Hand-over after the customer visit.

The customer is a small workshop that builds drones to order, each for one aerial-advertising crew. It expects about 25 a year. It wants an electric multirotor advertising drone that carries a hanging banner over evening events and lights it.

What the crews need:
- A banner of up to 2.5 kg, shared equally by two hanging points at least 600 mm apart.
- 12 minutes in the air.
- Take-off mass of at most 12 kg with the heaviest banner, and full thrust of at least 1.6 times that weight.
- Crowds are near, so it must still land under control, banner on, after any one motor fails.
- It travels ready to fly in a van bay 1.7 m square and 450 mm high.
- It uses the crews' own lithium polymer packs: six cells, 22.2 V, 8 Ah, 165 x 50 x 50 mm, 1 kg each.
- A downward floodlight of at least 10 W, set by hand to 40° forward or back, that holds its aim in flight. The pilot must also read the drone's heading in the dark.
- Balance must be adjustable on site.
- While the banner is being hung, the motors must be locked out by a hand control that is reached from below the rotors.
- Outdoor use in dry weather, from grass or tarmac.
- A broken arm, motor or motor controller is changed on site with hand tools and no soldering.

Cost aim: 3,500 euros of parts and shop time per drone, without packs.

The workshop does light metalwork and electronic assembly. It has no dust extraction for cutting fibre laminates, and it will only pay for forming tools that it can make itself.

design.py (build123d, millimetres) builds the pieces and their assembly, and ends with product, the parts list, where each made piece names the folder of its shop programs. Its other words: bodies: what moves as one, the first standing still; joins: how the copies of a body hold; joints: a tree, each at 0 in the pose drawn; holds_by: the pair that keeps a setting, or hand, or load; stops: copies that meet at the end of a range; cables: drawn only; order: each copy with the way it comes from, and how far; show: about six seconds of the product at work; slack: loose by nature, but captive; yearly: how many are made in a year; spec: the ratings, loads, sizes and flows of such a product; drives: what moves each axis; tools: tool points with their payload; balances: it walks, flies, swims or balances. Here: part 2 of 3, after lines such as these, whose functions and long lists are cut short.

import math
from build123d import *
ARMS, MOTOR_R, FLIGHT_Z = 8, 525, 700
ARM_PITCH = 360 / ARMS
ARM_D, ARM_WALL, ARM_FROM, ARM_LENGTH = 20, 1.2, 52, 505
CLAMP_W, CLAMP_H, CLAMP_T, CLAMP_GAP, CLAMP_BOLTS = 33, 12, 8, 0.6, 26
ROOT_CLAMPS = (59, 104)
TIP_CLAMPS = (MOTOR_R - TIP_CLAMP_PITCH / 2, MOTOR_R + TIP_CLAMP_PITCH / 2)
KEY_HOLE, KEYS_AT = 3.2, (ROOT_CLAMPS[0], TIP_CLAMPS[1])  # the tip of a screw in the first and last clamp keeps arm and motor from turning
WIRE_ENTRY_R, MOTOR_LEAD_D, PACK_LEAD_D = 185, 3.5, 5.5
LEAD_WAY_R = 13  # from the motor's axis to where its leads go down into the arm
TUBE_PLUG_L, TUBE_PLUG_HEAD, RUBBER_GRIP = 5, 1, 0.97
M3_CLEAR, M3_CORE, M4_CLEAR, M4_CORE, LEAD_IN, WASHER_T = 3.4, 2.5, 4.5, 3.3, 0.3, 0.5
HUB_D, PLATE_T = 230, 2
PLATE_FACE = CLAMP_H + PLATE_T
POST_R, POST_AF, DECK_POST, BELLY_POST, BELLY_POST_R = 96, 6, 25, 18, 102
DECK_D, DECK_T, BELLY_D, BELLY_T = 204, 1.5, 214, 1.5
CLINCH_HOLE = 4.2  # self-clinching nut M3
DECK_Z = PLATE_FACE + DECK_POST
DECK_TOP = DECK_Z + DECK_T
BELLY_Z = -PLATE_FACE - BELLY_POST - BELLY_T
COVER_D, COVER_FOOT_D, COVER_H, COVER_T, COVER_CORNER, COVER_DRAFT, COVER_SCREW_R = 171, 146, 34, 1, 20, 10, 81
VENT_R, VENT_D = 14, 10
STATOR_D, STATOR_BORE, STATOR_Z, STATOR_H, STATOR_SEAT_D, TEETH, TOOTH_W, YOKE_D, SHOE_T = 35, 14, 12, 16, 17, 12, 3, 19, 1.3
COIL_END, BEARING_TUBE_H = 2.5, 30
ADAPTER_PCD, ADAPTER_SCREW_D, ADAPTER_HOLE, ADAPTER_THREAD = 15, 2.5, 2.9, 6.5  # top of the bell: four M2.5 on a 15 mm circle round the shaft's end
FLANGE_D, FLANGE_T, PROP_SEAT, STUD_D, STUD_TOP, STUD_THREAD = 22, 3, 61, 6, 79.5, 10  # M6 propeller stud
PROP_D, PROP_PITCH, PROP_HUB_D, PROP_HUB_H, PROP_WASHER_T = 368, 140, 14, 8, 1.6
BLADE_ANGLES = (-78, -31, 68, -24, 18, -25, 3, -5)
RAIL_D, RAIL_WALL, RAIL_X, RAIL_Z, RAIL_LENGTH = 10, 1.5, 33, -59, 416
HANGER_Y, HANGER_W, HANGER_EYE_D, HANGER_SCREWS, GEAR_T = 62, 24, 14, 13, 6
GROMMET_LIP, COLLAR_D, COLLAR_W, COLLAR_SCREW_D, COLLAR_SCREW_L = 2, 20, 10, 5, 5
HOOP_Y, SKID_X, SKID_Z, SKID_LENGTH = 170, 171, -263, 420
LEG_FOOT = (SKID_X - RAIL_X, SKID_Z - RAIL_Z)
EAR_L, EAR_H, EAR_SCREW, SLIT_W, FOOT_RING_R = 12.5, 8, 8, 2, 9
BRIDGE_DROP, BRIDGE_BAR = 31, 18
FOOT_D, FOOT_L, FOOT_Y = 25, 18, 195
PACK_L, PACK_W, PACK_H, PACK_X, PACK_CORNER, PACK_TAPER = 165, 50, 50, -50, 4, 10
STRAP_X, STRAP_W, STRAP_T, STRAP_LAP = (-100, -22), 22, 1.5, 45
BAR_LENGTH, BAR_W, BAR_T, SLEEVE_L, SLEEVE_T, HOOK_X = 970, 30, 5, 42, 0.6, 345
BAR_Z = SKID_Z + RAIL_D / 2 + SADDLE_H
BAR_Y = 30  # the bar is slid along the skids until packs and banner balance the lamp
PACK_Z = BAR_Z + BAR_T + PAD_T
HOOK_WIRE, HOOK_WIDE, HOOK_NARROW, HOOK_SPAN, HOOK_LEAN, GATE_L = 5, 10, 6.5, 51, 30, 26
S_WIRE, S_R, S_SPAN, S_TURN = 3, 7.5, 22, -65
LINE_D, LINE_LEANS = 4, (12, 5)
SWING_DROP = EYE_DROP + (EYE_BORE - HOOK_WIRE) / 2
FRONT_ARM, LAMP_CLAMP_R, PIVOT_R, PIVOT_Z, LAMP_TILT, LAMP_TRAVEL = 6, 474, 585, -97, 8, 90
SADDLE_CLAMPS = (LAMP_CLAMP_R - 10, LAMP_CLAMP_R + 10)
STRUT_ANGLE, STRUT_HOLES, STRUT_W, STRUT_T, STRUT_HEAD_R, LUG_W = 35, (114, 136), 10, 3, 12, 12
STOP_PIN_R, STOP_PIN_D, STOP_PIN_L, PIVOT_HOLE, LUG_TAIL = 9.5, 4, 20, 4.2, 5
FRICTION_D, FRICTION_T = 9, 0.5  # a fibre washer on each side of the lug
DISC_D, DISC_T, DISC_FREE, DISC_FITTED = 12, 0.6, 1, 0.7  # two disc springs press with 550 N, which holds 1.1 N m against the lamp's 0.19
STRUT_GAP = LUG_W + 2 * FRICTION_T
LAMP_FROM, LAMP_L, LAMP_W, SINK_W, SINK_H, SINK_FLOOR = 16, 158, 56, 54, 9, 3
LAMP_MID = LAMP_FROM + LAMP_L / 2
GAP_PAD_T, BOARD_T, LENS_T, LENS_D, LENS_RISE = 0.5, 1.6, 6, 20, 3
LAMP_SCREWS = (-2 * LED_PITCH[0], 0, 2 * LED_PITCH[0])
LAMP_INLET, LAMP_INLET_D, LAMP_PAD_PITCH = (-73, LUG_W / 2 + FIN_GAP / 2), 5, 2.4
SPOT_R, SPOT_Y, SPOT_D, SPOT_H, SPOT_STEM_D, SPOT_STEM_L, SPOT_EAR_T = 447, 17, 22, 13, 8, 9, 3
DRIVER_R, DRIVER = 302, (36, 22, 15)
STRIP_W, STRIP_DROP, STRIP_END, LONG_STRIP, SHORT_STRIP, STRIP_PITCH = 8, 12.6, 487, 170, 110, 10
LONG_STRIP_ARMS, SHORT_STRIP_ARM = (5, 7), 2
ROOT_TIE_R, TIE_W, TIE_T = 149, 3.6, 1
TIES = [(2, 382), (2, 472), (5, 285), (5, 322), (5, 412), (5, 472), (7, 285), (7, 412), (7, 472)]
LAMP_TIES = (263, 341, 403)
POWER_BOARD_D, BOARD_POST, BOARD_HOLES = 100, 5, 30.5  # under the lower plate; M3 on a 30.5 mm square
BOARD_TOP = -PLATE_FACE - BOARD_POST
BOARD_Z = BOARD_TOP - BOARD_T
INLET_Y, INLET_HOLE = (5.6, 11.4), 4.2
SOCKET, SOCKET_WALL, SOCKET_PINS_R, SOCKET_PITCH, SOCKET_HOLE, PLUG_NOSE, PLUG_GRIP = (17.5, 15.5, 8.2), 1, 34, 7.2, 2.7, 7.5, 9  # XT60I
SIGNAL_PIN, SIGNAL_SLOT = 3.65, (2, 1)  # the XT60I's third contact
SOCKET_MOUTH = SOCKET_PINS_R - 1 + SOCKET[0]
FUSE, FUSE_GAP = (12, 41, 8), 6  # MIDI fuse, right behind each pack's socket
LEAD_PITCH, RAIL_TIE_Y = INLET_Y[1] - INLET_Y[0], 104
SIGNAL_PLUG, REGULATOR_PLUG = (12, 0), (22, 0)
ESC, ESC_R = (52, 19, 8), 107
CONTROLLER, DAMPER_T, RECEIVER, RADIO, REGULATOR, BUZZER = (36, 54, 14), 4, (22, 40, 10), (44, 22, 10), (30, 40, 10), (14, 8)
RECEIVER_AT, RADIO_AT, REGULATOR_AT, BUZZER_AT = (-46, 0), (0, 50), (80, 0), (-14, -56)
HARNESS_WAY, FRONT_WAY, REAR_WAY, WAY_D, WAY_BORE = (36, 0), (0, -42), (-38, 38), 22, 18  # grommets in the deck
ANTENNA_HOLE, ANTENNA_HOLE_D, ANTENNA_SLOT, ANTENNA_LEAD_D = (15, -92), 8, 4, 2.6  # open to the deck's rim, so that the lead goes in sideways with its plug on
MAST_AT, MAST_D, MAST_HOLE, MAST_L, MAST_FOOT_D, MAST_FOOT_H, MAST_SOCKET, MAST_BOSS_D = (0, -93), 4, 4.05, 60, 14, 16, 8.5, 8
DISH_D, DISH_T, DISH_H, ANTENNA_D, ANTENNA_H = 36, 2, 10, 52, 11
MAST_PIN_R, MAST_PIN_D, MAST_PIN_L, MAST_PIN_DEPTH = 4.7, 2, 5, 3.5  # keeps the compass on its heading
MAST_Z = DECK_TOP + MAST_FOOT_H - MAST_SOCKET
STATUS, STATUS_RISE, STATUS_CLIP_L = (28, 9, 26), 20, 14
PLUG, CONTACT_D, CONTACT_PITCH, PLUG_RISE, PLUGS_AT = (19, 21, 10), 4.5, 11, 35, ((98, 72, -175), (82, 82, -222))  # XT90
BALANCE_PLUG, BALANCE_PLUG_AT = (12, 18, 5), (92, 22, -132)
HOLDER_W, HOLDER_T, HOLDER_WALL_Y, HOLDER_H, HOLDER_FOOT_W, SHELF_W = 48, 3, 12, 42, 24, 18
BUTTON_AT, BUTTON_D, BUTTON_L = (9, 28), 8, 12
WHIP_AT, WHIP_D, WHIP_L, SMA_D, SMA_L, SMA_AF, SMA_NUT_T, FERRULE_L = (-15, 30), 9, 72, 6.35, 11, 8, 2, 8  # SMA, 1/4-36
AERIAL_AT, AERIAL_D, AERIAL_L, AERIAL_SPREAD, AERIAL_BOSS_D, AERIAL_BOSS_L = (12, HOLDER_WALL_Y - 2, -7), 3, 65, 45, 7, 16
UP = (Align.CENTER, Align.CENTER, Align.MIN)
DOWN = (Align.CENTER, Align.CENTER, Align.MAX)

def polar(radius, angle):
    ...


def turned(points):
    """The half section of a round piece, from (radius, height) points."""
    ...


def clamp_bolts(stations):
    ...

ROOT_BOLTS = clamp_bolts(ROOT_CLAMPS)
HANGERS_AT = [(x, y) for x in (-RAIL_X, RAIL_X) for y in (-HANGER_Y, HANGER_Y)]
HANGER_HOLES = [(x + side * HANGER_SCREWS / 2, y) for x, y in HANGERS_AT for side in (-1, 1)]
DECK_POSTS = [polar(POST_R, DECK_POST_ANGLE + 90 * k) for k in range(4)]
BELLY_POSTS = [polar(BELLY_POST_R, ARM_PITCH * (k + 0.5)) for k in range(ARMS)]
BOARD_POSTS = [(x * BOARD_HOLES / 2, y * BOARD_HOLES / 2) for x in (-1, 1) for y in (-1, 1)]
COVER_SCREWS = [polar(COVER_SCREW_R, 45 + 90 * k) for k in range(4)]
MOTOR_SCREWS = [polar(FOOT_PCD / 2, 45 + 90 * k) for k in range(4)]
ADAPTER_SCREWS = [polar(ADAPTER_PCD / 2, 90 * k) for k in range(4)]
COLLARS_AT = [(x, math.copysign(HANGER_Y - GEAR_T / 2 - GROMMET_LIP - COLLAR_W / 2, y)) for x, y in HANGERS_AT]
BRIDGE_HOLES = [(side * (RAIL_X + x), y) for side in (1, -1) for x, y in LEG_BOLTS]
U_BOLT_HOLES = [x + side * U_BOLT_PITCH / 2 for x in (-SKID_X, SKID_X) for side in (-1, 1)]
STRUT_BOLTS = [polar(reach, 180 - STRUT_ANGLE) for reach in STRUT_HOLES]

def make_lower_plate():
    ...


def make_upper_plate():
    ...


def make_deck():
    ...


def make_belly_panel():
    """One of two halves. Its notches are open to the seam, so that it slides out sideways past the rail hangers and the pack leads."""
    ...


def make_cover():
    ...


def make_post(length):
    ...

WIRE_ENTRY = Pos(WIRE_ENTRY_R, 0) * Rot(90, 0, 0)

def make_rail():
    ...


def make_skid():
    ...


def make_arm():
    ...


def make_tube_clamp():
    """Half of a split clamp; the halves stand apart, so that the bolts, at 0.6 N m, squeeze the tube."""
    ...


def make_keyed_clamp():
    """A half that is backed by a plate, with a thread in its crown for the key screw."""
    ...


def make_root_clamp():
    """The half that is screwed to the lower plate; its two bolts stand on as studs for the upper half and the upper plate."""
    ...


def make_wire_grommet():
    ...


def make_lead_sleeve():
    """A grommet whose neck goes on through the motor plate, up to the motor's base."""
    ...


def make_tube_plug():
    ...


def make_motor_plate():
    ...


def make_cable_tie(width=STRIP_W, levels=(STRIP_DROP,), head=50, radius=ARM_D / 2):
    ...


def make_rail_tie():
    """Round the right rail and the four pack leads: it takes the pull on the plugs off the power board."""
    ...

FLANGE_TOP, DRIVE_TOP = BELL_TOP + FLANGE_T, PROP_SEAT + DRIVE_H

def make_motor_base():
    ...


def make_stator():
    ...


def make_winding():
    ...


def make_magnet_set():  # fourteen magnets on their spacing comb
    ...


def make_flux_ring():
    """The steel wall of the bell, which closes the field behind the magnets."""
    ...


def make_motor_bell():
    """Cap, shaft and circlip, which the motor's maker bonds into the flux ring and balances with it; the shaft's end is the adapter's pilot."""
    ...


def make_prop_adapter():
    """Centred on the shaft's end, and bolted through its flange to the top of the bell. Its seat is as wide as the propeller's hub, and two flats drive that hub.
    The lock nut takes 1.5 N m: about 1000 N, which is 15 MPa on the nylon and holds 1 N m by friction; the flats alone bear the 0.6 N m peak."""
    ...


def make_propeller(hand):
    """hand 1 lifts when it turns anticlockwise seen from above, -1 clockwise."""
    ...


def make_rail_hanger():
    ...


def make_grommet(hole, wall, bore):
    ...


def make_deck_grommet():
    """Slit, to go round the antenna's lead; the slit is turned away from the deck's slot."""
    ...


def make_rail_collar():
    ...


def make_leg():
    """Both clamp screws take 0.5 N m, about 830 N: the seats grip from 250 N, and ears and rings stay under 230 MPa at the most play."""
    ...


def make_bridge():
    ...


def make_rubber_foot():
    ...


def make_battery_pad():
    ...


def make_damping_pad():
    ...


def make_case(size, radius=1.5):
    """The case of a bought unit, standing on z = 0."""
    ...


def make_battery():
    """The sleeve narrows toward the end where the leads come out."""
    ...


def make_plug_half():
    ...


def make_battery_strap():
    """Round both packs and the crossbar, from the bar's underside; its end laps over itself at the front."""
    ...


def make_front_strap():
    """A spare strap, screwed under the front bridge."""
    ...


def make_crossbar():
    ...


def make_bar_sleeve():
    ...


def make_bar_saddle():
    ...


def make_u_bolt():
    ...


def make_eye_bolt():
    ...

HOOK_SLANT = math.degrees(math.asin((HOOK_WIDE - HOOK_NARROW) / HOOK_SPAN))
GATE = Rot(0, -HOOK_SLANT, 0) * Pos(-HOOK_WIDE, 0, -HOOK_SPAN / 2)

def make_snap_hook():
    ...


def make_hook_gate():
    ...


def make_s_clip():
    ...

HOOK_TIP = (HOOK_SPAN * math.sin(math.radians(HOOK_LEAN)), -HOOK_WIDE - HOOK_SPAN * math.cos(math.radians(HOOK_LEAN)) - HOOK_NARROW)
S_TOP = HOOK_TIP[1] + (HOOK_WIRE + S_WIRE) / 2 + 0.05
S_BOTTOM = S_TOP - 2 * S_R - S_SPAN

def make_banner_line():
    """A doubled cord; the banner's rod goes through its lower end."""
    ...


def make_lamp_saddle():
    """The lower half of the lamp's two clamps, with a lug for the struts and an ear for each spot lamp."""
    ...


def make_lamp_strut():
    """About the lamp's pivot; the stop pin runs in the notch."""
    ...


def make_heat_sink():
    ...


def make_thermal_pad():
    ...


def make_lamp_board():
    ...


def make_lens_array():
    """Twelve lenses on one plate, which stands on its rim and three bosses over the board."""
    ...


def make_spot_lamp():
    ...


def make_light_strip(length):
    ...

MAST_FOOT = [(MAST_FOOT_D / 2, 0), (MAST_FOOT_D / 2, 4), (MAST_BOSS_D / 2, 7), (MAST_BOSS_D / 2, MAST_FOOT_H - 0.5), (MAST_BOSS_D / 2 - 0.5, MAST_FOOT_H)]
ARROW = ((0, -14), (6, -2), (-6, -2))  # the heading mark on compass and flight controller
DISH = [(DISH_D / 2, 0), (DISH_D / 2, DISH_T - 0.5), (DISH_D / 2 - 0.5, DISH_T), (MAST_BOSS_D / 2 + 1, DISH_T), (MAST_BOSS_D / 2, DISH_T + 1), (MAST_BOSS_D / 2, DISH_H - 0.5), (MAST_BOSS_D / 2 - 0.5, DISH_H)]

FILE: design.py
def make_mast_foot():
    floor = MAST_FOOT_H - MAST_SOCKET
    with BuildPart() as foot:
        revolve(turned(MAST_FOOT + [(MAST_HOLE / 2, MAST_FOOT_H), (MAST_HOLE / 2, floor), (1.5, floor), (1.5, 0)]), Axis.Z)
        with Locations((MAST_PIN_R, 0)):
            Cylinder(MAST_PIN_D / 2, MAST_PIN_DEPTH, align=UP, mode=Mode.SUBTRACT)
    return foot.part


def make_antenna_dish():
    with BuildPart() as dish:
        revolve(turned(DISH + [(MAST_HOLE / 2, DISH_H), (MAST_HOLE / 2, 0)]), Axis.Z)
    return dish.part


def make_mast():
    with BuildPart() as mast:
        Cylinder(MAST_D / 2, MAST_L, align=UP)
    return mast.part


def make_puck(diameter, height, radius):
    with BuildPart() as puck:
        Cylinder(diameter / 2, height, align=UP)
        fillet(puck.edges().filter_by(GeomType.CIRCLE).sort_by(Axis.Z)[-1], radius)
    return puck.part


def make_gps_antenna():
    """It is bonded on with its arrow to the front, against the same square as the flight controller."""
    puck = make_puck(ANTENNA_D, ANTENNA_H, 6)
    with BuildPart() as antenna:
        add(puck)
        with BuildSketch(Plane.XY.offset(ANTENNA_H)):
            Polygon(*ARROW, align=None)
        extrude(amount=-0.5, mode=Mode.SUBTRACT)
    return antenna.part


def make_flight_controller():
    with BuildPart() as unit:
        Box(*CONTROLLER, align=UP)
        fillet(unit.edges().filter_by(Axis.Z), 4)
        chamfer(unit.edges().group_by(Axis.Z)[-1], 1.5)
        with BuildSketch(Plane.XY.offset(CONTROLLER[2])):
            Polygon(*ARROW, align=None)
        extrude(amount=-0.5, mode=Mode.SUBTRACT)
    return unit.part


def make_arming_button():
    with BuildPart() as button:
        Cylinder(BUTTON_D / 2 + 1.5, 2, align=UP)
        Cylinder(BUTTON_D / 2 - 1, 4, align=UP)
        Cylinder(BUTTON_D / 2, BUTTON_L, align=DOWN)
    return button.part


AERIAL_SEATS = [Pos(side * AERIAL_AT[0], *AERIAL_AT[1:]) * Rot(0, 0, -side * AERIAL_SPREAD) * Rot(-90, 0, 0) for side in (-1, 1)]


def make_aerial_holder():
    """Screwed under the rear bridge, with a rib against its face. It holds the aerials below the plates, in sight of the pilot, and the arming button below the rotors."""
    low, back = AERIAL_AT[2] - AERIAL_BOSS_D / 2 - 1, HOLDER_WALL_Y + HOLDER_T
    with BuildPart() as holder:
        with BuildSketch(Plane.YZ):
            Polygon((-GEAR_T, -HOLDER_T), (back, -HOLDER_T), (back, 8), (GEAR_T / 2, 8), (GEAR_T / 2, 0), (-GEAR_T, 0), align=None)
        extrude(amount=HOLDER_FOOT_W / 2, both=True)
        with BuildSketch(Plane.XZ.offset(-back)), Locations((0, (HOLDER_H + low) / 2)):
            RectangleRounded(HOLDER_W, HOLDER_H - low, 2)
        extrude(amount=HOLDER_T)
        with BuildSketch(Plane.XY.offset(HOLDER_H)):
            with Locations((WHIP_AT[0], back)):
                Rectangle(SHELF_W - 4, WHIP_AT[1] - back, align=(Align.CENTER, Align.MIN))
            with Locations(WHIP_AT):
                Circle(SHELF_W / 2 - 2)
                Circle(SMA_D / 2 + 0.2, mode=Mode.SUBTRACT)
        extrude(amount=-HOLDER_T)
        with Locations(*AERIAL_SEATS):
            Cylinder(AERIAL_BOSS_D / 2, AERIAL_BOSS_L, align=UP)
            Cylinder(AERIAL_D / 2 + 0.1, 2 * AERIAL_BOSS_L, mode=Mode.SUBTRACT)
        with Locations(Plane.XZ.offset(-back) * Pos(*BUTTON_AT)):
            Cylinder(BUTTON_D / 2 + 0.2, HOLDER_T, align=UP, mode=Mode.SUBTRACT)
        Hole(M3_CLEAR / 2)
    return holder.part


def make_whip_socket():  # SMA bulkhead socket
    with BuildPart() as socket:
        with BuildSketch():
            RegularPolygon(SMA_AF / 2, 6, major_radius=False)
        extrude(amount=SMA_NUT_T)
        Cylinder(2, FERRULE_L, align=UP)
        Cylinder(SMA_D / 2, SMA_L, align=DOWN)
    return socket.part


def make_whip_aerial():
    with BuildPart() as whip:
        revolve(turned([(0, -WHIP_L), (WHIP_D / 3, -WHIP_L), (WHIP_D / 2, -14), (WHIP_D / 2, 0), (0, 0)]), Axis.Z)
        fillet(whip.edges().group_by(Axis.Z)[0], 2)
        Cylinder(SMA_D / 2, SMA_L - HOLDER_T - SMA_NUT_T + 1, align=DOWN, mode=Mode.SUBTRACT)
    return whip.part


def make_status_clip():
    """A cap on the rail's end with a face for the status lamp."""
    with BuildPart() as clip:
        with BuildSketch(Plane.XY.offset(2)):
            Circle(RAIL_D / 2 + 2.5)
        extrude(amount=-STATUS_CLIP_L)
        with BuildSketch(Plane.XY.offset(2 - STATUS_CLIP_L)), Locations((0, STATUS_RISE / 2 + 3)):
            RectangleRounded(RAIL_D + 8, STATUS_RISE + 14, 4)
        extrude(amount=3)
        Cylinder(RAIL_D / 2 + 0.2, STATUS_CLIP_L, align=DOWN, mode=Mode.SUBTRACT)
    return clip.part


def make_status_lamp():
    width, depth, height = STATUS
    with BuildPart() as lamp:
        with BuildSketch():
            RectangleRounded(width, height - 2, 4)
        extrude(amount=depth)
        with Locations((0, 0, depth)):
            Cylinder(8, 3, align=UP)
        fillet(lamp.edges().group_by(Axis.Z)[-1], 2.5)
    return lamp.part


def make_power_board():
    with BuildPart() as board:
        with BuildSketch():
            Circle(POWER_BOARD_D / 2)
            with Locations(*BOARD_POSTS):
                Circle(1.6, mode=Mode.SUBTRACT)
            with Locations(*[(0, side * y) for y in INLET_Y for side in (-1, 1)]):
                Circle(INLET_HOLE / 2, mode=Mode.SUBTRACT)
            with PolarLocations(SOCKET_PINS_R, ARMS), GridLocations(0, SOCKET_PITCH, 1, 2):
                Circle(SOCKET_HOLE / 2, mode=Mode.SUBTRACT)
            with PolarLocations(SOCKET_PINS_R + SIGNAL_PIN, ARMS):
                SlotOverall(*SIGNAL_SLOT, rotation=90, mode=Mode.SUBTRACT)
        extrude(amount=BOARD_T)
    return board.part


def plug_outline(less):
    """The section of an XT60I, whose two cut corners let it go in one way only."""
    with BuildSketch() as outline:
        Rectangle(SOCKET[1] - 2 * less, SOCKET[2] - 2 * less)
        chamfer(outline.vertices().group_by(Axis.X)[0], 2)
    return outline.sketch


def make_controller_socket():
    hollow = plug_outline(SOCKET_WALL)
    with BuildPart() as socket:
        Box(*SOCKET, align=(Align.MAX, Align.CENTER, Align.CENTER))
        with BuildSketch(Plane.YZ):
            add(hollow)
        extrude(amount=-PLUG_NOSE, mode=Mode.SUBTRACT)
    return socket.part


def make_controller_plug():
    with BuildPart() as plug:
        for less, length in ((0, PLUG_GRIP), (SOCKET_WALL, -PLUG_NOSE)):
            with BuildSketch(Plane.YZ):
                add(plug_outline(less))
            extrude(amount=length)
        chamfer(plug.faces().sort_by(Axis.X)[0].edges(), 0.5)
    return plug.part


# Standard parts

def make_cap_screw(d, length):  # ISO 4762
    head, key = {2.5: (4.5, 2), 3: (5.5, 2.5), 4: (7, 3)}[d]
    with BuildPart() as screw:
        Cylinder(head / 2, d, align=UP)
        chamfer(screw.edges().group_by(Axis.Z)[-1], 0.25)
        Cylinder(d / 2, length, align=DOWN)
        with BuildSketch(Plane.XY.offset(d)):
            RegularPolygon(key / 2, 6, major_radius=False)
        extrude(amount=-0.55 * d, mode=Mode.SUBTRACT)
    return screw.part


def make_button_screw(length):  # ISO 7380 M3
    with BuildPart() as screw:
        revolve(turned([(0, -length), (1.5, -length), (1.5, 0), (2.85, 0), (2.85, 0.3), (2.3, 1.05), (1.3, 1.65), (0, 1.65)]), Axis.Z)
        with BuildSketch(Plane.XY.offset(1.65)):
            RegularPolygon(1, 6, major_radius=False)
        extrude(amount=-1, mode=Mode.SUBTRACT)
    return screw.part


def make_nut(d, flats, hexagon, height):
    with BuildPart() as nut:
        with BuildSketch():
            RegularPolygon(flats / 2, 6, major_radius=False)
        extrude(amount=hexagon)
        if height > hexagon:
            with Locations((0, 0, hexagon)):
                Cone(0.47 * flats, 0.4 * flats, height - hexagon, align=UP)
        Hole(d / 2)
    return nut.part


def make_ring(bore, outside, height):
    with BuildPart() as ring:
        Cylinder(outside / 2, height, align=UP)
        Hole(bore / 2)
    return ring.part


def make_clinch_nut():  # M3
    with BuildPart() as nut:
        Cylinder(3.15, 1.5, align=UP)
        Cylinder(CLINCH_HOLE / 2, 0.9, align=DOWN)
        Hole(1.5)
    return nut.part


def make_pin(d, length):
    with BuildPart() as pin:
        Cylinder(d / 2, length, align=UP)
        chamfer(pin.edges().filter_by(GeomType.CIRCLE), 0.1 * d)
    return pin.part


def make_spring_pin(d, length):  # ISO 8752, as driven in
    with BuildPart() as pin:
        Cylinder(d / 2, length, align=UP)
        chamfer(pin.edges().filter_by(GeomType.CIRCLE), 0.075 * d)
        Hole(0.3 * d)
        Box(d, 0.3, length, align=(Align.MIN, Align.CENTER, Align.MIN), mode=Mode.SUBTRACT)
    return pin.part


def make_grub_screw(d):  # ISO 4026
    with BuildPart() as screw:
        Cylinder(d / 2, COLLAR_SCREW_L, align=DOWN)
        chamfer(screw.edges().group_by(Axis.Z)[0], 0.12 * d)
        with BuildSketch():
            RegularPolygon(d / 4, 6, major_radius=False)
        extrude(amount=-0.4 * d, mode=Mode.SUBTRACT)
    return screw.part


# Places

FLIP = Rot(180, 0, 0)
HUB = Pos(0, 0, FLIGHT_Z)
ARM = [HUB * Rot(0, 0, ARM_PITCH * k) for k in range(ARMS)]
MOTOR = [arm * Pos(MOTOR_R, 0, PLATE_FACE) for arm in ARM]
ROTOR = [motor * Rot(0, 0, BLADE_ANGLES[k] - ARM_PITCH * k) for k, motor in enumerate(MOTOR)]
ACROSS = Rot(0, 0, 90) * Rot(90, 0, 0)
UPRIGHT = Rot(90, 0, 0)
PLAIN_HALVES = ((ROOT_CLAMPS[1], 0), (TIP_CLAMPS[0], 0), (TIP_CLAMPS[0], 180), (TIP_CLAMPS[1], 180))  # station, and 0 above the arm or 180 below
HOOP = [HUB * Rot(0, 0, turn) * Pos(0, -HOOP_Y, RAIL_Z) * UPRIGHT for turn in (0, 180)]
LEG = [hoop * Rot(0, turn, 0) * Pos(RAIL_X, 0, 0) for hoop in HOOP for turn in (0, 180)]
BAR = HUB * Pos(0, BAR_Y, BAR_Z)
DECK = HUB * Pos(0, 0, DECK_TOP)
SWING = [BAR * Pos(x, 0, -SWING_DROP) for x in (-HOOK_X, HOOK_X)]
HOOK = [swing * Pos(0, 0, -HOOK_WIDE) * Rot(0, -HOOK_LEAN, 0) for swing in SWING]
PIVOT = ARM[FRONT_ARM] * Pos(PIVOT_R, 0, PIVOT_Z)
LAMP = PIVOT * Rot(0, LAMP_TILT, 0)
SINK = LAMP * Pos(LAMP_MID, 0, -SINK_H / 2)
LAMP_BOARD = SINK * Pos(0, 0, -GAP_PAD_T) * FLIP
STATUS_CLIP = HUB * Pos(-RAIL_X, -RAIL_LENGTH / 2, RAIL_Z) * UPRIGHT
FRONT_STRAP = HUB * Pos(0, GEAR_T - HOOP_Y, RAIL_Z - BRIDGE_DROP)
HOLDER = HUB * Pos(0, HOOP_Y - GEAR_T, RAIL_Z - BRIDGE_DROP)
WHIP = HOLDER * Pos(*WHIP_AT, HOLDER_H)
BUTTON = HOLDER * Pos(BUTTON_AT[0], HOLDER_WALL_Y + HOLDER_T, BUTTON_AT[1]) * Rot(-90, 0, 0)
SOCKET_Z = BOARD_Z - SOCKET[2] / 2
PLUGS = [HUB * Pos(at) * Rot(PLUG_RISE, 0, 0) for at in PLUGS_AT]
FUSE_FROM = PLUG[0] + FUSE_GAP
STRUT_SIDE = STRUT_GAP / 2 + STRUT_T
PIVOT_ENDS = [PIVOT * Rot(turn, 0, 0) for turn in (90, -90)]

if __name__ == "__main__":
    tube_clamp, cable_tie, grommet = make_tube_clamp(), make_cable_tie(), make_wire_grommet()
    arm, motor_plate, motor_base, stator, winding = make_arm(), make_motor_plate(), make_motor_base(), make_stator(), make_winding()
    magnet_set, bell, adapter, keyed_clamp, root_clamp = make_magnet_set(), make_motor_bell(), make_prop_adapter(), make_keyed_clamp(), make_root_clamp()
    flux_ring, right_propeller, left_propeller = make_flux_ring(), make_propeller(-1), make_propeller(1)
    adapter_screw, prop_washer, clinch_nut, belly_panel = make_cap_screw(ADAPTER_SCREW_D, 8), make_ring(6.4, 12, PROP_WASHER_T), make_clinch_nut(), make_belly_panel()
    controller_socket, controller_plug, way_grommet, aerial = make_controller_socket(), make_controller_plug(), make_grommet(WAY_D, DECK_T, WAY_BORE), make_pin(AERIAL_D, AERIAL_L)
    friction_washer = make_ring(4.3, FRICTION_D, FRICTION_T)
    disc_spring = make_ring(PIVOT_HOLE, DISC_D, DISC_FITTED)
    m3x8, m3x14, m3x25, m3x30, m3x35 = (make_cap_screw(3, length) for length in (8, 14, 25, 30, 35))
    button6, button8, button16 = (make_button_screw(length) for length in (6, 8, 16))
    m3_nut, m4_nut, m6_nut, m8_nut = make_nut(3, 5.5, 2.4, 4), make_nut(4, 7, 3.2, 5), make_nut(6, 10, 5.2, 7), make_nut(8, 13, 4, 4)
    plain_nut, washer, m4x12 = make_nut(3, 5.5, 2.4, 2.4), make_ring(3.2, 7, WASHER_T), make_cap_screw(4, 12)
    deck_post, belly_post, board_spacer = make_post(DECK_POST), make_post(BELLY_POST), make_post(BOARD_POST)
    collar, collar_screw, fuse = make_rail_collar(), make_grub_screw(COLLAR_SCREW_D), make_case(FUSE)
    hanger, rail_grommet, rail, skid = make_rail_hanger(), make_grommet(HANGER_EYE_D, GEAR_T, RAIL_D * RUBBER_GRIP), make_rail(), make_skid()
    leg, bridge, rubber_foot = make_leg(), make_bridge(), make_rubber_foot()
    pack, battery_strap, plug, esc = make_battery(), make_battery_strap(), make_plug_half(), make_case(ESC, 2)
    bar_sleeve, bar_saddle, u_bolt, eye_bolt = make_bar_sleeve(), make_bar_saddle(), make_u_bolt(), make_eye_bolt()
    snap_hook, hook_gate, s_clip, banner_line = make_snap_hook(), make_hook_gate(), make_s_clip(), make_banner_line()
    strut, spot_lamp, long_strip = make_lamp_strut(), make_spot_lamp(), make_light_strip(LONG_STRIP)
    lead_sleeve, tube_plug, contact = make_lead_sleeve(), make_tube_plug(), make_pin(CONTACT_D, 2 * PLUG[0])
    lead_tie, lamp_tie = make_cable_tie(3 * MOTOR_LEAD_D + 0.2, (ARM_D / 2 + MOTOR_LEAD_D + 0.1,)), make_cable_tie(head=105)
    assembly = Compound(children=[
        HUB * Pos(0, 0, -PLATE_FACE) * make_lower_plate(),  # Lower plate-1
        HUB * Pos(0, 0, CLAMP_H) * make_upper_plate(),  # Upper plate-1
        HUB * Pos(0, 0, DECK_Z) * make_deck(),  # Deck-1
        *[HUB * Rot(0, 0, turn) * Pos(0, 0, BELLY_Z) * belly_panel for turn in (0, 180)],  # Belly panel
        DECK * make_cover(),  # Cover-1
        *[HUB * Pos(x, y, PLATE_FACE) * deck_post for x, y in DECK_POSTS],  # Deck post
        *[HUB * Pos(x, y, BELLY_Z + BELLY_T) * belly_post for x, y in BELLY_POSTS],  # Belly post
        *[HUB * Pos(x, y, CLAMP_H) * FLIP * button8 for x, y in DECK_POSTS],  # Deck screw
        *[DECK * Pos(x, y) * button8 for x, y in DECK_POSTS],  # Deck screw
        HUB * Pos(*MAST_AT, DECK_Z) * FLIP * button8,  # Mast screw, thread lock-1
        *[HUB * Pos(x, y, -CLAMP_H) * button6 for x, y in BELLY_POSTS],  # Belly screw, nylon patch
        *[HUB * Pos(x, y, BELLY_Z) * FLIP * button6 for x, y in BELLY_POSTS],  # Belly screw, nylon patch
        *[DECK * Pos(x, y, COVER_T) * button6 for x, y in COVER_SCREWS],  # Cover screw
        *[HUB * Pos(x, y, DECK_Z) * FLIP * clinch_nut for x, y in COVER_SCREWS],  # Cover nut
        *[place * arm for place in ARM],  # Arm
        *[place * Pos(r, 0) * Rot(turn, 0, 0) * ACROSS * tube_clamp for place in ARM for r, turn in PLAIN_HALVES],  # Tube clamp
        *[ARM[FRONT_ARM] * Pos(r, 0) * ACROSS * tube_clamp for r in SADDLE_CLAMPS],  # Tube clamp
        *[place * Pos(r, 0) * ACROSS * keyed_clamp for place in ARM for r in KEYS_AT],  # Keyed clamp
        *[place * Pos(r, 0) * FLIP * ACROSS * root_clamp for place in ARM for r in ROOT_CLAMPS],  # Root clamp
        *[place * Pos(r, 0, z) * button6 for place in ARM for r, z in zip(KEYS_AT, (CLAMP_H, PLATE_FACE))],  # Key screw, thread lock
        *[place * Pos(r, t, -PLATE_FACE) * FLIP * m3x35 for place in ARM for r, t in ROOT_BOLTS],  # Root bolt
        *[place * Pos(r, t, PLATE_FACE) * m3_nut for place in ARM for r, t in ROOT_BOLTS],  # Root nut
        *[place * Pos(r, t, PLATE_FACE) * m3x30 for place in ARM for r, t in clamp_bolts(TIP_CLAMPS)],  # Clamp bolt
        *[place * Pos(r, t, -CLAMP_H) * FLIP * plain_nut for place in ARM for r, t in clamp_bolts(TIP_CLAMPS)],  # Clamp nut, thread lock
        *[ARM[FRONT_ARM] * Pos(r, t, CLAMP_H) * m3x30 for r, t in clamp_bolts(SADDLE_CLAMPS)],  # Clamp bolt
        *[ARM[FRONT_ARM] * Pos(r, t, -CLAMP_H) * FLIP * washer for r, t in clamp_bolts(SADDLE_CLAMPS)],  # Saddle washer
        *[ARM[FRONT_ARM] * Pos(r, t, -CLAMP_H - WASHER_T) * FLIP * m3_nut for r, t in clamp_bolts(SADDLE_CLAMPS)],  # Saddle nut
        *[place * Pos(MOTOR_R - LEAD_WAY_R, 0) * lead_sleeve for place in ARM],  # Lead sleeve
        *[place * WIRE_ENTRY * grommet for place in ARM],  # Wire grommet
        *[place * Pos(r, 0) * Rot(0, turn, 0) * tube_plug for place in ARM for r, turn in ((ARM_FROM, -90), (ARM_FROM + ARM_LENGTH, 90))],  # Tube plug
        *[place * Pos(ROOT_TIE_R, 0) * lead_tie for place in ARM],  # Lead tie
        *[ARM[k] * Pos(r, 0) * Rot(0, 0, 0 if k in (0, 1, 7) else 180) * cable_tie for k, r in TIES],  # Cable tie
        *[ARM[FRONT_ARM] * Pos(r, 0) * Rot(0, 0, 180) * lamp_tie for r in LAMP_TIES],  # Lamp tie
        *[place * Pos(0, 0, -PLATE_T) * motor_plate for place in MOTOR],  # Motor plate
        *[place * Pos(x, y, -PLATE_T) * FLIP * m3x8 for place in MOTOR for x, y in MOTOR_SCREWS],  # Motor screw, thread lock
        *[place * motor_base for place in MOTOR],  # Motor base
        *[place * stator for place in MOTOR],  # Motor stator
        *[place * winding for place in MOTOR],  # Stator winding
        *[place * bell for place in ROTOR],  # Motor bell
        *[place * flux_ring for place in ROTOR],  # Flux ring
        *[place * magnet_set for place in ROTOR],  # Rotor magnets
        *[place * adapter for place in ROTOR],  # Prop adapter
        *[place * Pos(x, y, FLANGE_TOP) * adapter_screw for place in ROTOR for x, y in ADAPTER_SCREWS],  # Adapter screw, thread lock
        *[place * Pos(0, 0, PROP_SEAT) * right_propeller for place in ROTOR[0::2]],  # Propeller CW
        *[place * Pos(0, 0, PROP_SEAT) * left_propeller for place in ROTOR[1::2]],  # Propeller CCW
        *[place * Pos(0, 0, PROP_SEAT + PROP_HUB_H) * prop_washer for place in ROTOR],  # Prop washer
        *[place * Pos(0, 0, PROP_SEAT + PROP_HUB_H + PROP_WASHER_T) * m6_nut for place in ROTOR],  # Prop nut
        HUB * Pos(0, 0, BOARD_Z) * make_power_board(),  # Power board-1
        *[HUB * Pos(x, y, BOARD_TOP) * board_spacer for x, y in BOARD_POSTS],  # Board spacer
        *[HUB * Pos(x, y, -CLAMP_H) * m3x14 for x, y in BOARD_POSTS],  # Board screw, thread lock
        *[HUB * Pos(x, y, BOARD_Z) * FLIP * m3_nut for x, y in BOARD_POSTS],  # Board nut
        *[place * Pos(SOCKET_MOUTH, 0, SOCKET_Z) * controller_socket for place in ARM],  # Controller socket
        *[place * Pos(SOCKET_MOUTH, 0, SOCKET_Z) * controller_plug for place in ARM],  # Controller plug
        *[place * Pos(-CONTACT_PITCH / 2, FUSE_FROM + FUSE[1] / 2, -FUSE[2] / 2) * fuse for place in PLUGS],  # Pack fuse
        HUB * Pos(RAIL_X, RAIL_TIE_Y, RAIL_Z) * ACROSS * make_rail_tie(),  # Rail tie-1
        *[place * Pos(ESC_R, 0, -PLATE_FACE) * FLIP * esc for place in ARM],  # Speed controller
        HUB * Pos(*REGULATOR_AT, PLATE_FACE) * make_case(REGULATOR),  # Regulator-1
        DECK * make_damping_pad(),  # Damping pad-1
        DECK * Pos(0, 0, DAMPER_T) * make_flight_controller(),  # Flight controller-1
        DECK * Pos(*RECEIVER_AT) * make_case(RECEIVER),  # Receiver-1
        DECK * Pos(*RADIO_AT) * make_case(RADIO),  # Telemetry radio-1
        DECK * Pos(*BUZZER_AT) * make_puck(*BUZZER, 1),  # Buzzer-1
        HUB * Pos(*ANTENNA_HOLE, DECK_Z + DECK_T / 2) * make_deck_grommet(),  # Deck grommet-1
        *[HUB * Pos(*at, DECK_Z + DECK_T / 2) * way_grommet for at in (HARNESS_WAY, FRONT_WAY, REAR_WAY)],  # Harness grommet
        HOLDER * make_aerial_holder(),  # Aerial holder-1
        HOLDER * Pos(0, 0, -HOLDER_T) * FLIP * m3x8,  # Holder screw, thread lock-1
        WHIP * make_whip_socket(),  # Whip socket-1
        WHIP * Pos(0, 0, -HOLDER_T) * FLIP * make_nut(SMA_D, SMA_AF, SMA_NUT_T, SMA_NUT_T),  # Whip nut-1
        WHIP * Pos(0, 0, -HOLDER_T - SMA_NUT_T) * make_whip_aerial(),  # Whip aerial-1
        *[HOLDER * seat * aerial for seat in AERIAL_SEATS],  # Receiver aerial
        BUTTON * make_arming_button(),  # Arming button-1
        BUTTON * Pos(0, 0, -HOLDER_T) * FLIP * Rot(0, 0, 30) * m8_nut,  # Button nut-1
        HUB * Pos(MAST_AT[0] + MAST_PIN_R, MAST_AT[1], DECK_TOP + MAST_PIN_DEPTH - MAST_PIN_L) * make_spring_pin(MAST_PIN_D, MAST_PIN_L),  # Mast pin-1
        DECK * Pos(*MAST_AT) * make_mast_foot(),  # Mast foot-1
        HUB * Pos(*MAST_AT, MAST_Z) * make_mast(),  # Mast-1
        HUB * Pos(*MAST_AT, MAST_Z + MAST_L) * FLIP * make_antenna_dish(),  # Antenna dish-1
        HUB * Pos(*MAST_AT, MAST_Z + MAST_L) * make_gps_antenna(),  # GPS antenna-1
        *[HUB * Pos(x, y, RAIL_Z) * UPRIGHT * hanger for x, y in HANGERS_AT],  # Rail hanger
        *[HUB * Pos(x, y, -CLAMP_H) * m3x8 for x, y in HANGER_HOLES],  # Hanger screw, thread lock
        *[HUB * Pos(x, y, RAIL_Z) * UPRIGHT * rail_grommet for x, y in HANGERS_AT],  # Rail grommet
        *[HUB * Pos(x, 0, RAIL_Z) * UPRIGHT * rail for x in (-RAIL_X, RAIL_X)],  # Rail
        *[HUB * Pos(x, y, RAIL_Z) * UPRIGHT * collar for x, y in COLLARS_AT],  # Rail collar
        *[HUB * Pos(x, y, RAIL_Z - RAIL_D / 2 - COLLAR_SCREW_L) * FLIP * collar_screw for x, y in COLLARS_AT],  # Collar screw, thread lock
        *[place * Pos(0, 0, -GEAR_T) * bridge for place in HOOP],  # Bridge
        *[place * leg for place in LEG],  # Leg
        *[place * Pos(x, y, GEAR_T / 2) * m4x12 for place in HOOP for x, y in BRIDGE_HOLES],  # Bridge screw, thread lock

        *[place * Pos(-EAR_SCREW, EAR_H) * Rot(-90, 0, 0) * button16 for place in LEG],  # Leg screw, thread lock
        *[place * Pos(LEG_FOOT) * Pos(-EAR_SCREW, -EAR_H) * Rot(90, 0, 0) * button16 for place in LEG],  # Leg screw, thread lock
        *[HUB * Pos(x, 0, SKID_Z) * UPRIGHT * skid for x in (-SKID_X, SKID_X)],  # Skid
        *[HUB * Pos(x, y, SKID_Z) * UPRIGHT * rubber_foot for y in (-FOOT_Y, FOOT_Y) for x in (-SKID_X, SKID_X)],  # Rubber foot
        STATUS_CLIP * make_status_clip(),  # Status clip-1
        STATUS_CLIP * Pos(0, STATUS_RISE, 5 - STATUS_CLIP_L) * make_status_lamp(),  # Status lamp-1
        FRONT_STRAP * make_front_strap(),  # Front strap-1
        FRONT_STRAP * Pos(0, 0, -STRAP_T) * FLIP * button8,  # Strap screw, thread lock-1
        BAR * Pos(PACK_X, 0, BAR_T) * make_battery_pad(),  # Battery pad-1
        *[HUB * Pos(PACK_X, BAR_Y, PACK_Z + k * PACK_H) * pack for k in (1, 0)],  # Battery
        *[BAR * Pos(x, 0) * battery_strap for x in STRAP_X],  # Battery strap
        *[place * Rot(0, 0, -90) * plug for place in PLUGS],  # Battery plug
        *[place * Rot(0, 0, 90) * plug for place in PLUGS],  # Battery socket
        *[place * Pos(side * CONTACT_PITCH / 2, PLUG[0]) * UPRIGHT * contact for place in PLUGS for side in (-1, 1)],  # Plug contact
        HUB * Pos(BALANCE_PLUG_AT) * Pos(0, 0, -BALANCE_PLUG[2] / 2) * make_case(BALANCE_PLUG, 0.5),  # Balance plug-1
        BAR * make_crossbar(),  # Crossbar-1
        *[BAR * Rot(0, 0, turn) * Pos(BAR_LENGTH / 2, 0, BAR_T / 2) * bar_sleeve for turn in (180, 0)],  # Bar sleeve
        *[HUB * Pos(x, BAR_Y, SKID_Z) * bar_saddle for x in (-SKID_X, SKID_X)],  # Bar saddle
        *[HUB * Pos(x, BAR_Y, SKID_Z) * u_bolt for x in (-SKID_X, SKID_X)],  # U-bolt
        *[BAR * Pos(x, 0, BAR_T) * washer for x in U_BOLT_HOLES],  # Bar washer
        *[BAR * Pos(x, 0, BAR_T + WASHER_T) * m3_nut for x in U_BOLT_HOLES],  # Bar nut
        *[BAR * Pos(x, 0) * eye_bolt for x in (-HOOK_X, HOOK_X)],  # Eye bolt
        *[BAR * Pos(x, 0, BAR_T) * m4_nut for x in (-HOOK_X, HOOK_X)],  # Eye nut
        *[place * snap_hook for place in HOOK],  # Snap hook
        *[place * GATE * hook_gate for place in HOOK],  # Hook gate
        *[place * Pos(HOOK_TIP[0], 0, S_TOP - S_R) * Rot(0, 0, S_TURN) * s_clip for place in SWING],  # S-clip
        *[place * Pos(HOOK_TIP[0], 0, S_BOTTOM) * Rot(0, 0, S_TURN + 90) * Rot(0, lean, 0) * banner_line for place, lean in zip(SWING, LINE_LEANS)],  # Banner line
        ARM[FRONT_ARM] * Pos(LAMP_CLAMP_R, 0) * make_lamp_saddle(),  # Lamp saddle-1
        *[PIVOT * Pos(0, t, 0) * UPRIGHT * strut for t in (-STRUT_GAP / 2, STRUT_SIDE)],  # Lamp strut
        *[PIVOT * Pos(x, -STRUT_SIDE, z) * UPRIGHT * m3x25 for x, z in STRUT_BOLTS],  # Strut bolt
        *[PIVOT * Pos(x, STRUT_SIDE, z) * Rot(-90, 0, 0) * m3_nut for x, z in STRUT_BOLTS],  # Strut nut
        *[end * Pos(0, 0, LUG_W / 2) * friction_washer for end in PIVOT_ENDS],  # Friction washer
        *[end * Pos(0, 0, STRUT_SIDE) * disc_spring for end in PIVOT_ENDS],  # Disc spring
        PIVOT_ENDS[0] * Pos(0, 0, STRUT_SIDE + DISC_FITTED) * make_cap_screw(4, 30),  # Pivot bolt-1
        PIVOT_ENDS[1] * Pos(0, 0, STRUT_SIDE + DISC_FITTED) * m4_nut,  # Pivot nut-1
        SINK * make_heat_sink(),  # Heat sink-1
        LAMP * Pos(STOP_PIN_R, STOP_PIN_L / 2, 0) * UPRIGHT * make_spring_pin(STOP_PIN_D, STOP_PIN_L),  # Stop pin-1
        SINK * Pos(0, 0, -GAP_PAD_T) * make_thermal_pad(),  # Thermal pad-1
        LAMP_BOARD * make_lamp_board(),  # Lamp board-1
        LAMP_BOARD * Pos(0, 0, BOARD_T) * make_lens_array(),  # Lens array-1
        *[LAMP_BOARD * Pos(x, 0, BOARD_T + LENS_T) * button16 for x in LAMP_SCREWS],  # Lens screw, nylon patch
        *[ARM[FRONT_ARM] * Pos(SPOT_R, t, -CLAMP_H) * spot_lamp for t in (-SPOT_Y, SPOT_Y)],  # Spot lamp
        *[ARM[FRONT_ARM] * Pos(SPOT_R, t, SPOT_EAR_T - CLAMP_H) * m8_nut for t in (-SPOT_Y, SPOT_Y)],  # Spot nut, thread lock
        ARM[FRONT_ARM] * Pos(DRIVER_R, 0, -ARM_D / 2) * FLIP * make_case(DRIVER),  # Lamp driver-1
        ARM[FRONT_ARM] * Pos(DRIVER_R, 0) * Rot(0, 0, 180) * make_cable_tie(DRIVER[1], (ARM_D / 2 + DRIVER[2],)),  # Driver tie-1
        *[ARM[k] * Pos(STRIP_END, 0) * long_strip for k in LONG_STRIP_ARMS],  # Long light strip
        ARM[SHORT_STRIP_ARM] * Pos(STRIP_END, 0) * make_light_strip(SHORT_STRIP),  # Short light strip-1
    ])


def one(piece, *numbers):
    return [f"{piece}-{n}" for n in numbers]


def of(piece, k, each=1, first=0):
    """The copies of a piece that belong to arm (or place) k."""
    return one(piece, *range(first + k * each + 1, first + (k + 1) * each + 1))


def every(piece, count):
    return of(piece, 0, count)


def lead(d, finish, place, corners, bodies=None):
    """A cable along straight runs, which turns each corner at a little over three diameters' radius."""
    points = [(place * Pos(corner)).position for corner in corners]
    ways = [(b - a).normalized() for a, b in zip(points, points[1:])]
    stations = [(points[0], ways[0])]
    for corner, before, after in zip(points[1:], ways, ways[1:]):
        reach = 3.2 * d * math.tan(math.radians(before.get_angle(after)) / 2)
        stations += [(corner - before * reach, before), (corner + after * reach, after)]
    stations.append((points[-1], ways[-1]))
    stations = [s for s, following in zip(stations, stations[1:]) if (s[0] - following[0]).length > 0.5] + stations[-1:]
    on = ["frame"] * (len(stations) - len(bodies or [])) + (bodies or [])
    return {"d": d, "finish": finish, "through": [[body, [round(v, 2) for v in at], [round(v, 3) for v in way]] for body, (at, way) in zip(on, stations)]}


def twin(d, finishes, *route):
    """Two cores side by side, d across both."""
    stations = lead(d, None, *route)["through"]
    ways = [Vector(way) for _, _, way in stations]
    sides = [ways[0].cross(Vector(0, 0, 1)).normalized() if abs(ways[0].Z) < 0.9 else Vector(0, 1, 0)]
    for before, after in zip(ways, ways[1:]):
        sides.append(sides[-1] - (before + after) * (sides[-1].dot(after) / (1 + before.dot(after))))
    return [{"d": d / 2, "finish": finish, "through": [[body, [round(v, 2) for v in Vector(at) + side * shift], way] for (body, at, way), side in zip(stations, sides)]}
            for finish, shift in zip(finishes, (-d / 4, d / 4))]


ESC_Z, ESC_IN, ESC_OUT = -PLATE_FACE - ESC[2] / 2, ESC_R - ESC[0] / 2, ESC_R + ESC[0] / 2
UNDER_ARM = -ARM_D / 2 - 1.3
OUTLET_Z, CONTROLLER_Z, UNDER_DECK = BOARD_Z - 3.5, DECK_TOP + DAMPER_T + 6, DECK_Z - 12
RED, BLACK, YELLOW = "#7a1620 rubber", "black rubber", "#e8c51a rubber"


def phase_leads(arm):
    """From the controller's bullet sockets, in a loop under the arm, through the grommet in its side and along its bore to the motor."""
    out, tied, side = MOTOR_R - VENT_R, -(ARM_D + MOTOR_LEAD_D) / 2, -33
    return [lead(MOTOR_LEAD_D, finish, arm, [(ESC_OUT, row, ESC_Z + 2), (ESC_OUT + 3, row, ESC_Z + 2), (ROOT_TIE_R - 5, row, tied), (ROOT_TIE_R + 7, row, tied),
                                             (WIRE_ENTRY_R - 19 + row, row - 12, -24), (WIRE_ENTRY_R + n, side - n, t), (WIRE_ENTRY_R + n, 3 - n, t),
                                             ((WIRE_ENTRY_R + out) / 2, 1.5 - 0.8 * (n + t), 0.8 * (t - n) - 1.5), (out + n, -t, -3 - n), (out + n, -t, PLATE_FACE + STATOR_Z - COIL_END - 0.5)])
            for finish, row, t, n in ((YELLOW, -MOTOR_LEAD_D, 0, 2), (BLACK, 0, MOTOR_LEAD_D / 2, -1), (RED, MOTOR_LEAD_D, -MOTOR_LEAD_D / 2, -1))]


def controller_leads(arm):
    """Plus, throttle and minus, from the plug to the controller, 4 mm or more from all metal but the flat of the plate."""
    back = SOCKET_MOUTH + PLUG_GRIP
    return [lead(d, finish, arm, [(back, t, SOCKET_Z), (back + 4, t, SOCKET_Z), (ESC_IN - 4, t, ESC_Z - 1), (ESC_IN, t, ESC_Z - 1)])
            for d, finish, t in ((MOTOR_LEAD_D, RED, SOCKET_PITCH / 2), (1.4, "white plastic", 0), (MOTOR_LEAD_D, BLACK, -SOCKET_PITCH / 2))]


def light_lead(k, side):
    end = DRIVER_R - DRIVER[0] / 2 if k == FRONT_ARM else STRIP_END - (SHORT_STRIP if k == SHORT_STRIP_ARM else LONG_STRIP)
    outlet = [(*polar(POWER_BOARD_D / 2 + out, side * ARM_PITCH / 2), OUTLET_Z) for out in (-1, 4)]
    return lead(2.4, BLACK, ARM[k], [*outlet, (58, side * 14, OUTLET_Z), (ESC_IN, side * 14, OUTLET_Z), (ESC_OUT - 8, 14, OUTLET_Z), (ROOT_TIE_R, 13, -3),
                                     (195, 11.4, -3), (215, 9, -8), (235, 4.5, -11), (255, 0, UNDER_ARM), (end, 0, UNDER_ARM)])


def from_hub(place, *point):
    return tuple((HUB.inverse() * place * Pos(point)).position)


def battery_leads():
    """Each pair goes from its pack to its plug, the plus lead on through its fuse; all four are tied along the right rail, and rise between the halves of the belly panel."""
    leads, end, beside, back = [], PACK_X + PACK_L / 2, RAIL_X - (RAIL_D + PACK_LEAD_D) / 2, FUSE_FROM + FUSE[1]
    pads = (-INLET_Y[1], -INLET_Y[0], *INLET_Y)
    for k, plug in enumerate(PLUGS):
        start = PACK_Z + (1.5 - k) * PACK_H
        for finish, side, n in ((RED, -1, k), (BLACK, 1, 2 + k)):
            row, level, turn = side * CONTACT_PITCH / 2, RAIL_Z + (n - 1.5) * LEAD_PITCH, RAIL_TIE_Y + 22 + n * LEAD_PITCH
            leads += [lead(PACK_LEAD_D, finish, HUB, [(end, BAR_Y - 4 * side, start), from_hub(plug, row, -PLUG[0] - 24 - 3 * side, 0), from_hub(plug, row, -PLUG[0], 0)]),
                      lead(PACK_LEAD_D, BLACK, HUB, [from_hub(plug, row, back if side < 0 else PLUG[0], 0), from_hub(plug, row, back + 27 + 4 * side, 0),
                                                     (beside, turn, RAIL_Z - 46 - 12 * k), (beside, turn, level), (beside, RAIL_TIE_Y - 12, level),
                                                     (0, HANGER_Y, level), (0, pads[n], level), (0, pads[n], BOARD_Z)])]
        leads.append(lead(PACK_LEAD_D, RED, plug, [(-CONTACT_PITCH / 2, PLUG[0], 0), (-CONTACT_PITCH / 2, FUSE_FROM, 0)]))
    x, y, z = BALANCE_PLUG_AT
    start = PACK_Z + 2 * PACK_H - 13
    return leads + [lead(3, BLACK, HUB, [(end, y, start), (end + 20, y, start), (x - 20, y, z - 7), (x - BALANCE_PLUG[0] / 2, y, z)])]


def deck_leads():
    side, slot, front = CONTROLLER[0] / 2, HARNESS_WAY[0], FRONT_WAY[1]
    nose, inboard, box_z = -CONTROLLER[1] / 2, REGULATOR_AT[0] - REGULATOR[0] / 2, PLATE_FACE + 6
    outlet = (5 - ANTENNA_D / 2, MAST_AT[1] + 8)
    return [
        *twin(3.6, ("white plastic", BLACK), HUB, [(*SIGNAL_PLUG, BOARD_TOP + 4), (*SIGNAL_PLUG, UNDER_DECK), (slot, 0, UNDER_DECK), (slot, 0, CONTROLLER_Z), (side, 0, CONTROLLER_Z)]),
        *twin(3, (RED, BLACK), HUB, [(*REGULATOR_PLUG, BOARD_TOP + 6), (*REGULATOR_PLUG, box_z), (inboard, 0, box_z)]),
        *twin(3, (RED, BLACK), HUB, [(inboard, -5, box_z), (slot, -5, box_z), (slot, -5, CONTROLLER_Z), (side, -5, CONTROLLER_Z)]),
        *twin(2.4, (RED, BLACK), HUB, [(RECEIVER_AT[0] + RECEIVER[0] / 2, 0, DECK_TOP + 7), (-side, 0, DECK_TOP + 7)]),
        *twin(2.4, (RED, BLACK), HUB, [(0, RADIO_AT[1] - RADIO[1] / 2, DECK_TOP + 7), (0, -nose, DECK_TOP + 7)]),
        *twin(2, (RED, BLACK), HUB, [(BUZZER_AT[0], BUZZER_AT[1] + BUZZER[0] / 2, DECK_TOP + 6), (BUZZER_AT[0], nose, DECK_TOP + 6)]),
        lead(ANTENNA_LEAD_D, BLACK, HUB, [(*outlet, MAST_Z + MAST_L), (*outlet, MAST_Z + 30), (ANTENNA_HOLE[0], outlet[1] - 2, MAST_Z + 14), (*ANTENNA_HOLE, DECK_TOP + 7),
                                          (*ANTENNA_HOLE, UNDER_DECK), (4, front, UNDER_DECK), (4, front, CONTROLLER_Z), (4, nose, CONTROLLER_Z)]),
        lead(2, BLACK, HUB, [(-RAIL_X + 11, -RAIL_LENGTH / 2 + STATUS_CLIP_L - 5, RAIL_Z + STATUS_RISE + 4), (-RAIL_X + 11, -180, RAIL_Z + STATUS_RISE + 4), (-28, -135, 10),
                             (-28, -118, UNDER_DECK), (-22, -76, UNDER_DECK), (-4, front, UNDER_DECK), (-4, front, CONTROLLER_Z), (-4, nose, CONTROLLER_Z)]),
    ]


def holder_leads():
    """The receiver's two coaxial leads, the telemetry radio's, and the arming button's pair: down through the deck, over the rear rim and to the aerial holder."""
    (x, y), level = REAR_WAY, DECK_TOP + 7

    def at(place, z):
        return from_hub(place, 0, 0, z)

    def aft(dx, dy, drop):
        return [(x + dx, y + dy, level), (x + dx, y + dy, UNDER_DECK), (x + dx - 6, HUB_D / 2 + 4, UNDER_DECK), (x + dx + 18, HUB_D / 2 + 16, drop)]

    aerials = [lead(1.2, "light grey plastic", HUB, [(x + dx, RECEIVER[1] / 2, level), *aft(dx, 0, -30), (at(HOLDER * seat, -6)[0], HOOP_Y - 30, at(HOLDER * seat, 0)[2]),
                                                    at(HOLDER * seat, -6), at(HOLDER * seat, 0)]) for seat, dx in zip(AERIAL_SEATS, (-5, -3))]
    whip = lead(1.8, BLACK, HUB, [(-RADIO[0] / 2, y + 5, level), *aft(0, 5, at(WHIP, FERRULE_L + 8)[2]), at(WHIP, FERRULE_L + 8), at(WHIP, FERRULE_L)])
    button = lead(2, BLACK, HUB, [(-CONTROLLER[0] / 2, 20, level), (x + 12, 20, level), *aft(3, -2, -25), at(BUTTON, -BUTTON_L - 16), at(BUTTON, -BUTTON_L)])
    return [*aerials, whip, button]


def lamp_leads():
    arm, out = ARM[FRONT_ARM], DRIVER_R + DRIVER[0] / 2
    local = arm.inverse() * SINK * Pos(LAMP_INLET)
    pad, over = (tuple((local * Pos(0, 0, z)).position) for z in (-GAP_PAD_T, SINK_H + 32))
    along = [(PIVOT_R + x, 0, PIVOT_Z + z) for x, z in (polar(reach, 180 - STRUT_ANGLE) for reach in (90, 32))]
    # The lead lies between the struts and arches over the pivot, with slack for the whole aim; silicone grips it in the heat sink's hole
    main = lead(2.4, BLACK, arm, [(out, 0, UNDER_ARM - 1), (335, 0, UNDER_ARM), (450, 0, UNDER_ARM), (491, 0, -44), *along, (PIVOT_R - 12, 0, over[2]), over, pad], ["lamp"] * 2)
    top = SPOT_STEM_L - CLAMP_H
    spots = [twin(2, (BLACK, BLACK), arm, [(out, 2.5 * s, UNDER_ARM - 1), (335, 2.5 * s, UNDER_ARM), (410, 2.5 * s, UNDER_ARM), (420, 10 * s, -9), (426, SPOT_Y * s, top + 6),
                                           (SPOT_R, SPOT_Y * s, top + 6), (SPOT_R, SPOT_Y * s, top)]) for s in (-1, 1)]
    return [main, *spots[0], *spots[1]]


def made(folder, material="aluminium 6061-T6", finish="black anodised", **more):
    return {"folder": folder, "material": material, "finish": finish, **more}


def bought(name, finish, material, grams, **more):
    return {"bought": name, "finish": finish, "material": material, "grams": grams, **more}


def standard(name, finish="stainless steel"):
    return {"bought": name, "finish": finish, "material": "stainless steel 304"}


def thread(start, end, d=3, male=False):
    return {"male": male, "d": d, "pitch": {2.5: 0.45, 3: 0.5, 4: 0.7, 5: 0.8, 6: 1, SMA_D: 0.706, 8: 0.75}[d], "from": list(start), "to": list(end)}


def put(copies, way, travel=40):
    return {"put": copies, "from": [round(v, 4) for v in way], "travel": travel}


def way(place, x, y, z):
    return tuple((place * Pos(x, y, z)).position - place.position)


TOP, BELOW = (0, 0, 1), (0, 0, -1)
ADAPTER_SCREW, KEY_SCREW, MOTOR_SCREW, LEG_SCREW, BRIDGE_SCREW, HANGER_SCREW, HOLDER_SCREW, BOARD_SCREW, COLLAR_SCREW, MAST_SCREW, STRAP_SCREW = (
    f"{name} screw, thread lock" for name in ("Adapter", "Key", "Motor", "Leg", "Bridge", "Hanger", "Holder", "Board", "Collar", "Mast", "Strap"))
CLAMP_NUT, SPOT_NUT = "Clamp nut, thread lock", "Spot nut, thread lock"
BELLY_SCREW, LENS_SCREW = "Belly screw, nylon patch", "Lens screw, nylon patch"  # liquid thread lock cracks ABS and PC


def ties(k):
    return one("Cable tie", *(n + 1 for n, (on, r) in enumerate(TIES) if on == k))


def rotor(k):
    return [*(f"{piece}-{k + 1}" for piece in ("Motor bell", "Flux ring", "Rotor magnets", "Prop adapter", "Prop washer", "Prop nut")),
            f"Propeller {'CCW' if k % 2 else 'CW'}-{k // 2 + 1}", *of(ADAPTER_SCREW, k, 4)]


def arm_joins(k):
    n = k + 1
    return [[f"Speed controller-{n}", "Lower plate-1", "glue"], [f"Controller socket-{n}", "Power board-1", "solder"],
            *([f"{grommet}-{n}", f"Arm-{n}", "snap"] for grommet in ("Wire grommet", "Lead sleeve")), *([plug, f"Arm-{n}", "press"] for plug in of("Tube plug", k, 2)),
            *([tie, f"Arm-{n}", "tie"] for tie in of("Lead tie", k) + ties(k))]


def arm_order(k):
    n, halves = k + 1, of("Tube clamp", k, len(PLAIN_HALVES))
    motor = [{"put": [f"{piece}-{n}" for piece in ("Motor base", "Motor stator", "Stator winding", "Motor bell", "Flux ring", "Rotor magnets")]},
             put(of("Prop adapter", k), TOP), put(of(ADAPTER_SCREW, k, 4), TOP), put(of("Motor plate", k), BELOW), put(of(MOTOR_SCREW, k, 4), BELOW, 15)]
    # A draw wire takes the motor's leads, their plugs staggered, through the sleeve and out at the bare side hole, while both ends of the tube are open
    # Only then does the side grommet go over the plugs, one at a time, and into its hole; the tube's plugs come last
    arm = [{"put": of("Arm", k)}, put(of("Lead sleeve", k), TOP, 15),
           put([halves[1], f"Keyed clamp-{2 * n}"], TOP), put([f"@motor {n}"], TOP), put([f"{KEY_SCREW}-{2 * n}"], TOP, 15),
           put(halves[2:], BELOW), put(of("Clamp bolt", k, 4), TOP), put(of(CLAMP_NUT, k, 4), BELOW, 15), put(of("Wire grommet", k), way(ARM[k], 0, -1, 0), 15),
           *(put([plug], way(ARM[k], side, 0, 0), 15) for plug, side in zip(of("Tube plug", k, 2), (-1, 1)))]
    key = [{"put": [f"Keyed clamp-{2 * n - 1}"]}, put([f"{KEY_SCREW}-{2 * n - 1}"], TOP, 15)]
    return [{"group": f"motor {n}", "steps": motor}, {"group": f"arm {n}", "steps": arm}, {"group": f"key {n}", "steps": key}]


def hoop_order(k):
    outboard = way(HOOP[k], 0, 0, 1)
    return {"group": f"hoop {k + 1}", "steps": [{"put": of("Bridge", k)}, put(of("Leg", k, 2), outboard), put(of(BRIDGE_SCREW, k, 4), outboard, 20)]}


def hanger_order(k):
    """Each ring goes in at the opened gate, and is slid round the hook to its place."""
    def hooked(copies, centre, angle, along):
        return {"put": copies, "turn": {"at": list((HOOK[k] * Pos(0, 0, centre)).position), "axis": [0, -1, 0], "angle": angle},
                "path": [list(way(HOOK[k] * GATE, 0, 0, along)), list(way(HOOK[k] * GATE, -40, 0, 0))], "aside": {f"Hook gate-{k + 1}": [0, 20, 0]}}

    steps = [{"put": of("Snap hook", k) + of("Hook gate", k)}, hooked(of("S-clip", k), -HOOK_SPAN, HOOK_LEAN + HOOK_SLANT - 90, HOOK_SPAN / 2),
             hooked(of("Eye bolt", k), 0, HOOK_LEAN + HOOK_SLANT + 90, -HOOK_SPAN / 2)]
    return {"group": f"hanger {k + 1}", "steps": steps}


def at_roots(piece, each):
    """The first of each arm's copies: the one at its root."""
    return [of(piece, k, each)[0] for k in range(ARMS)]


FRONT, REAR, RIGHT, LEFT = (0, -1, 0), (0, 1, 0), (1, 0, 0), (-1, 0, 0)
LAMP_DOWN = way(LAMP, 0, 0, -1)
ORDER = [
    *(group for k in range(ARMS) for group in arm_order(k)), hoop_order(0), hoop_order(1), hanger_order(0), hanger_order(1),
    {"group": "top", "steps": [{"put": ["Upper plate-1"]}, put(every("Deck post", 4), TOP), put(every("Deck screw", 4), BELOW, 15), put(["Regulator-1"], TOP)]},
    # Sockets and pack leads are soldered to the power board on the bench, over a preheater; nothing is soldered in the frame
    {"group": "board", "steps": [{"put": ["Power board-1"]}, put(every("Controller socket", ARMS), BELOW, 15)]},
    {"group": "foot", "steps": [{"put": ["Mast foot-1"]}, put(["Mast pin-1"], BELOW, 10)]},
    {"group": "deck", "steps": [
        {"put": ["Deck-1"]}, put(every("Cover nut", 4), BELOW, 15),
        put(["@foot", *every("Harness grommet", 3), "Damping pad-1", "Receiver-1", "Telemetry radio-1", "Buzzer-1"], TOP), put([f"{MAST_SCREW}-1"], BELOW, 20),
        put(["Flight controller-1"], TOP)]},
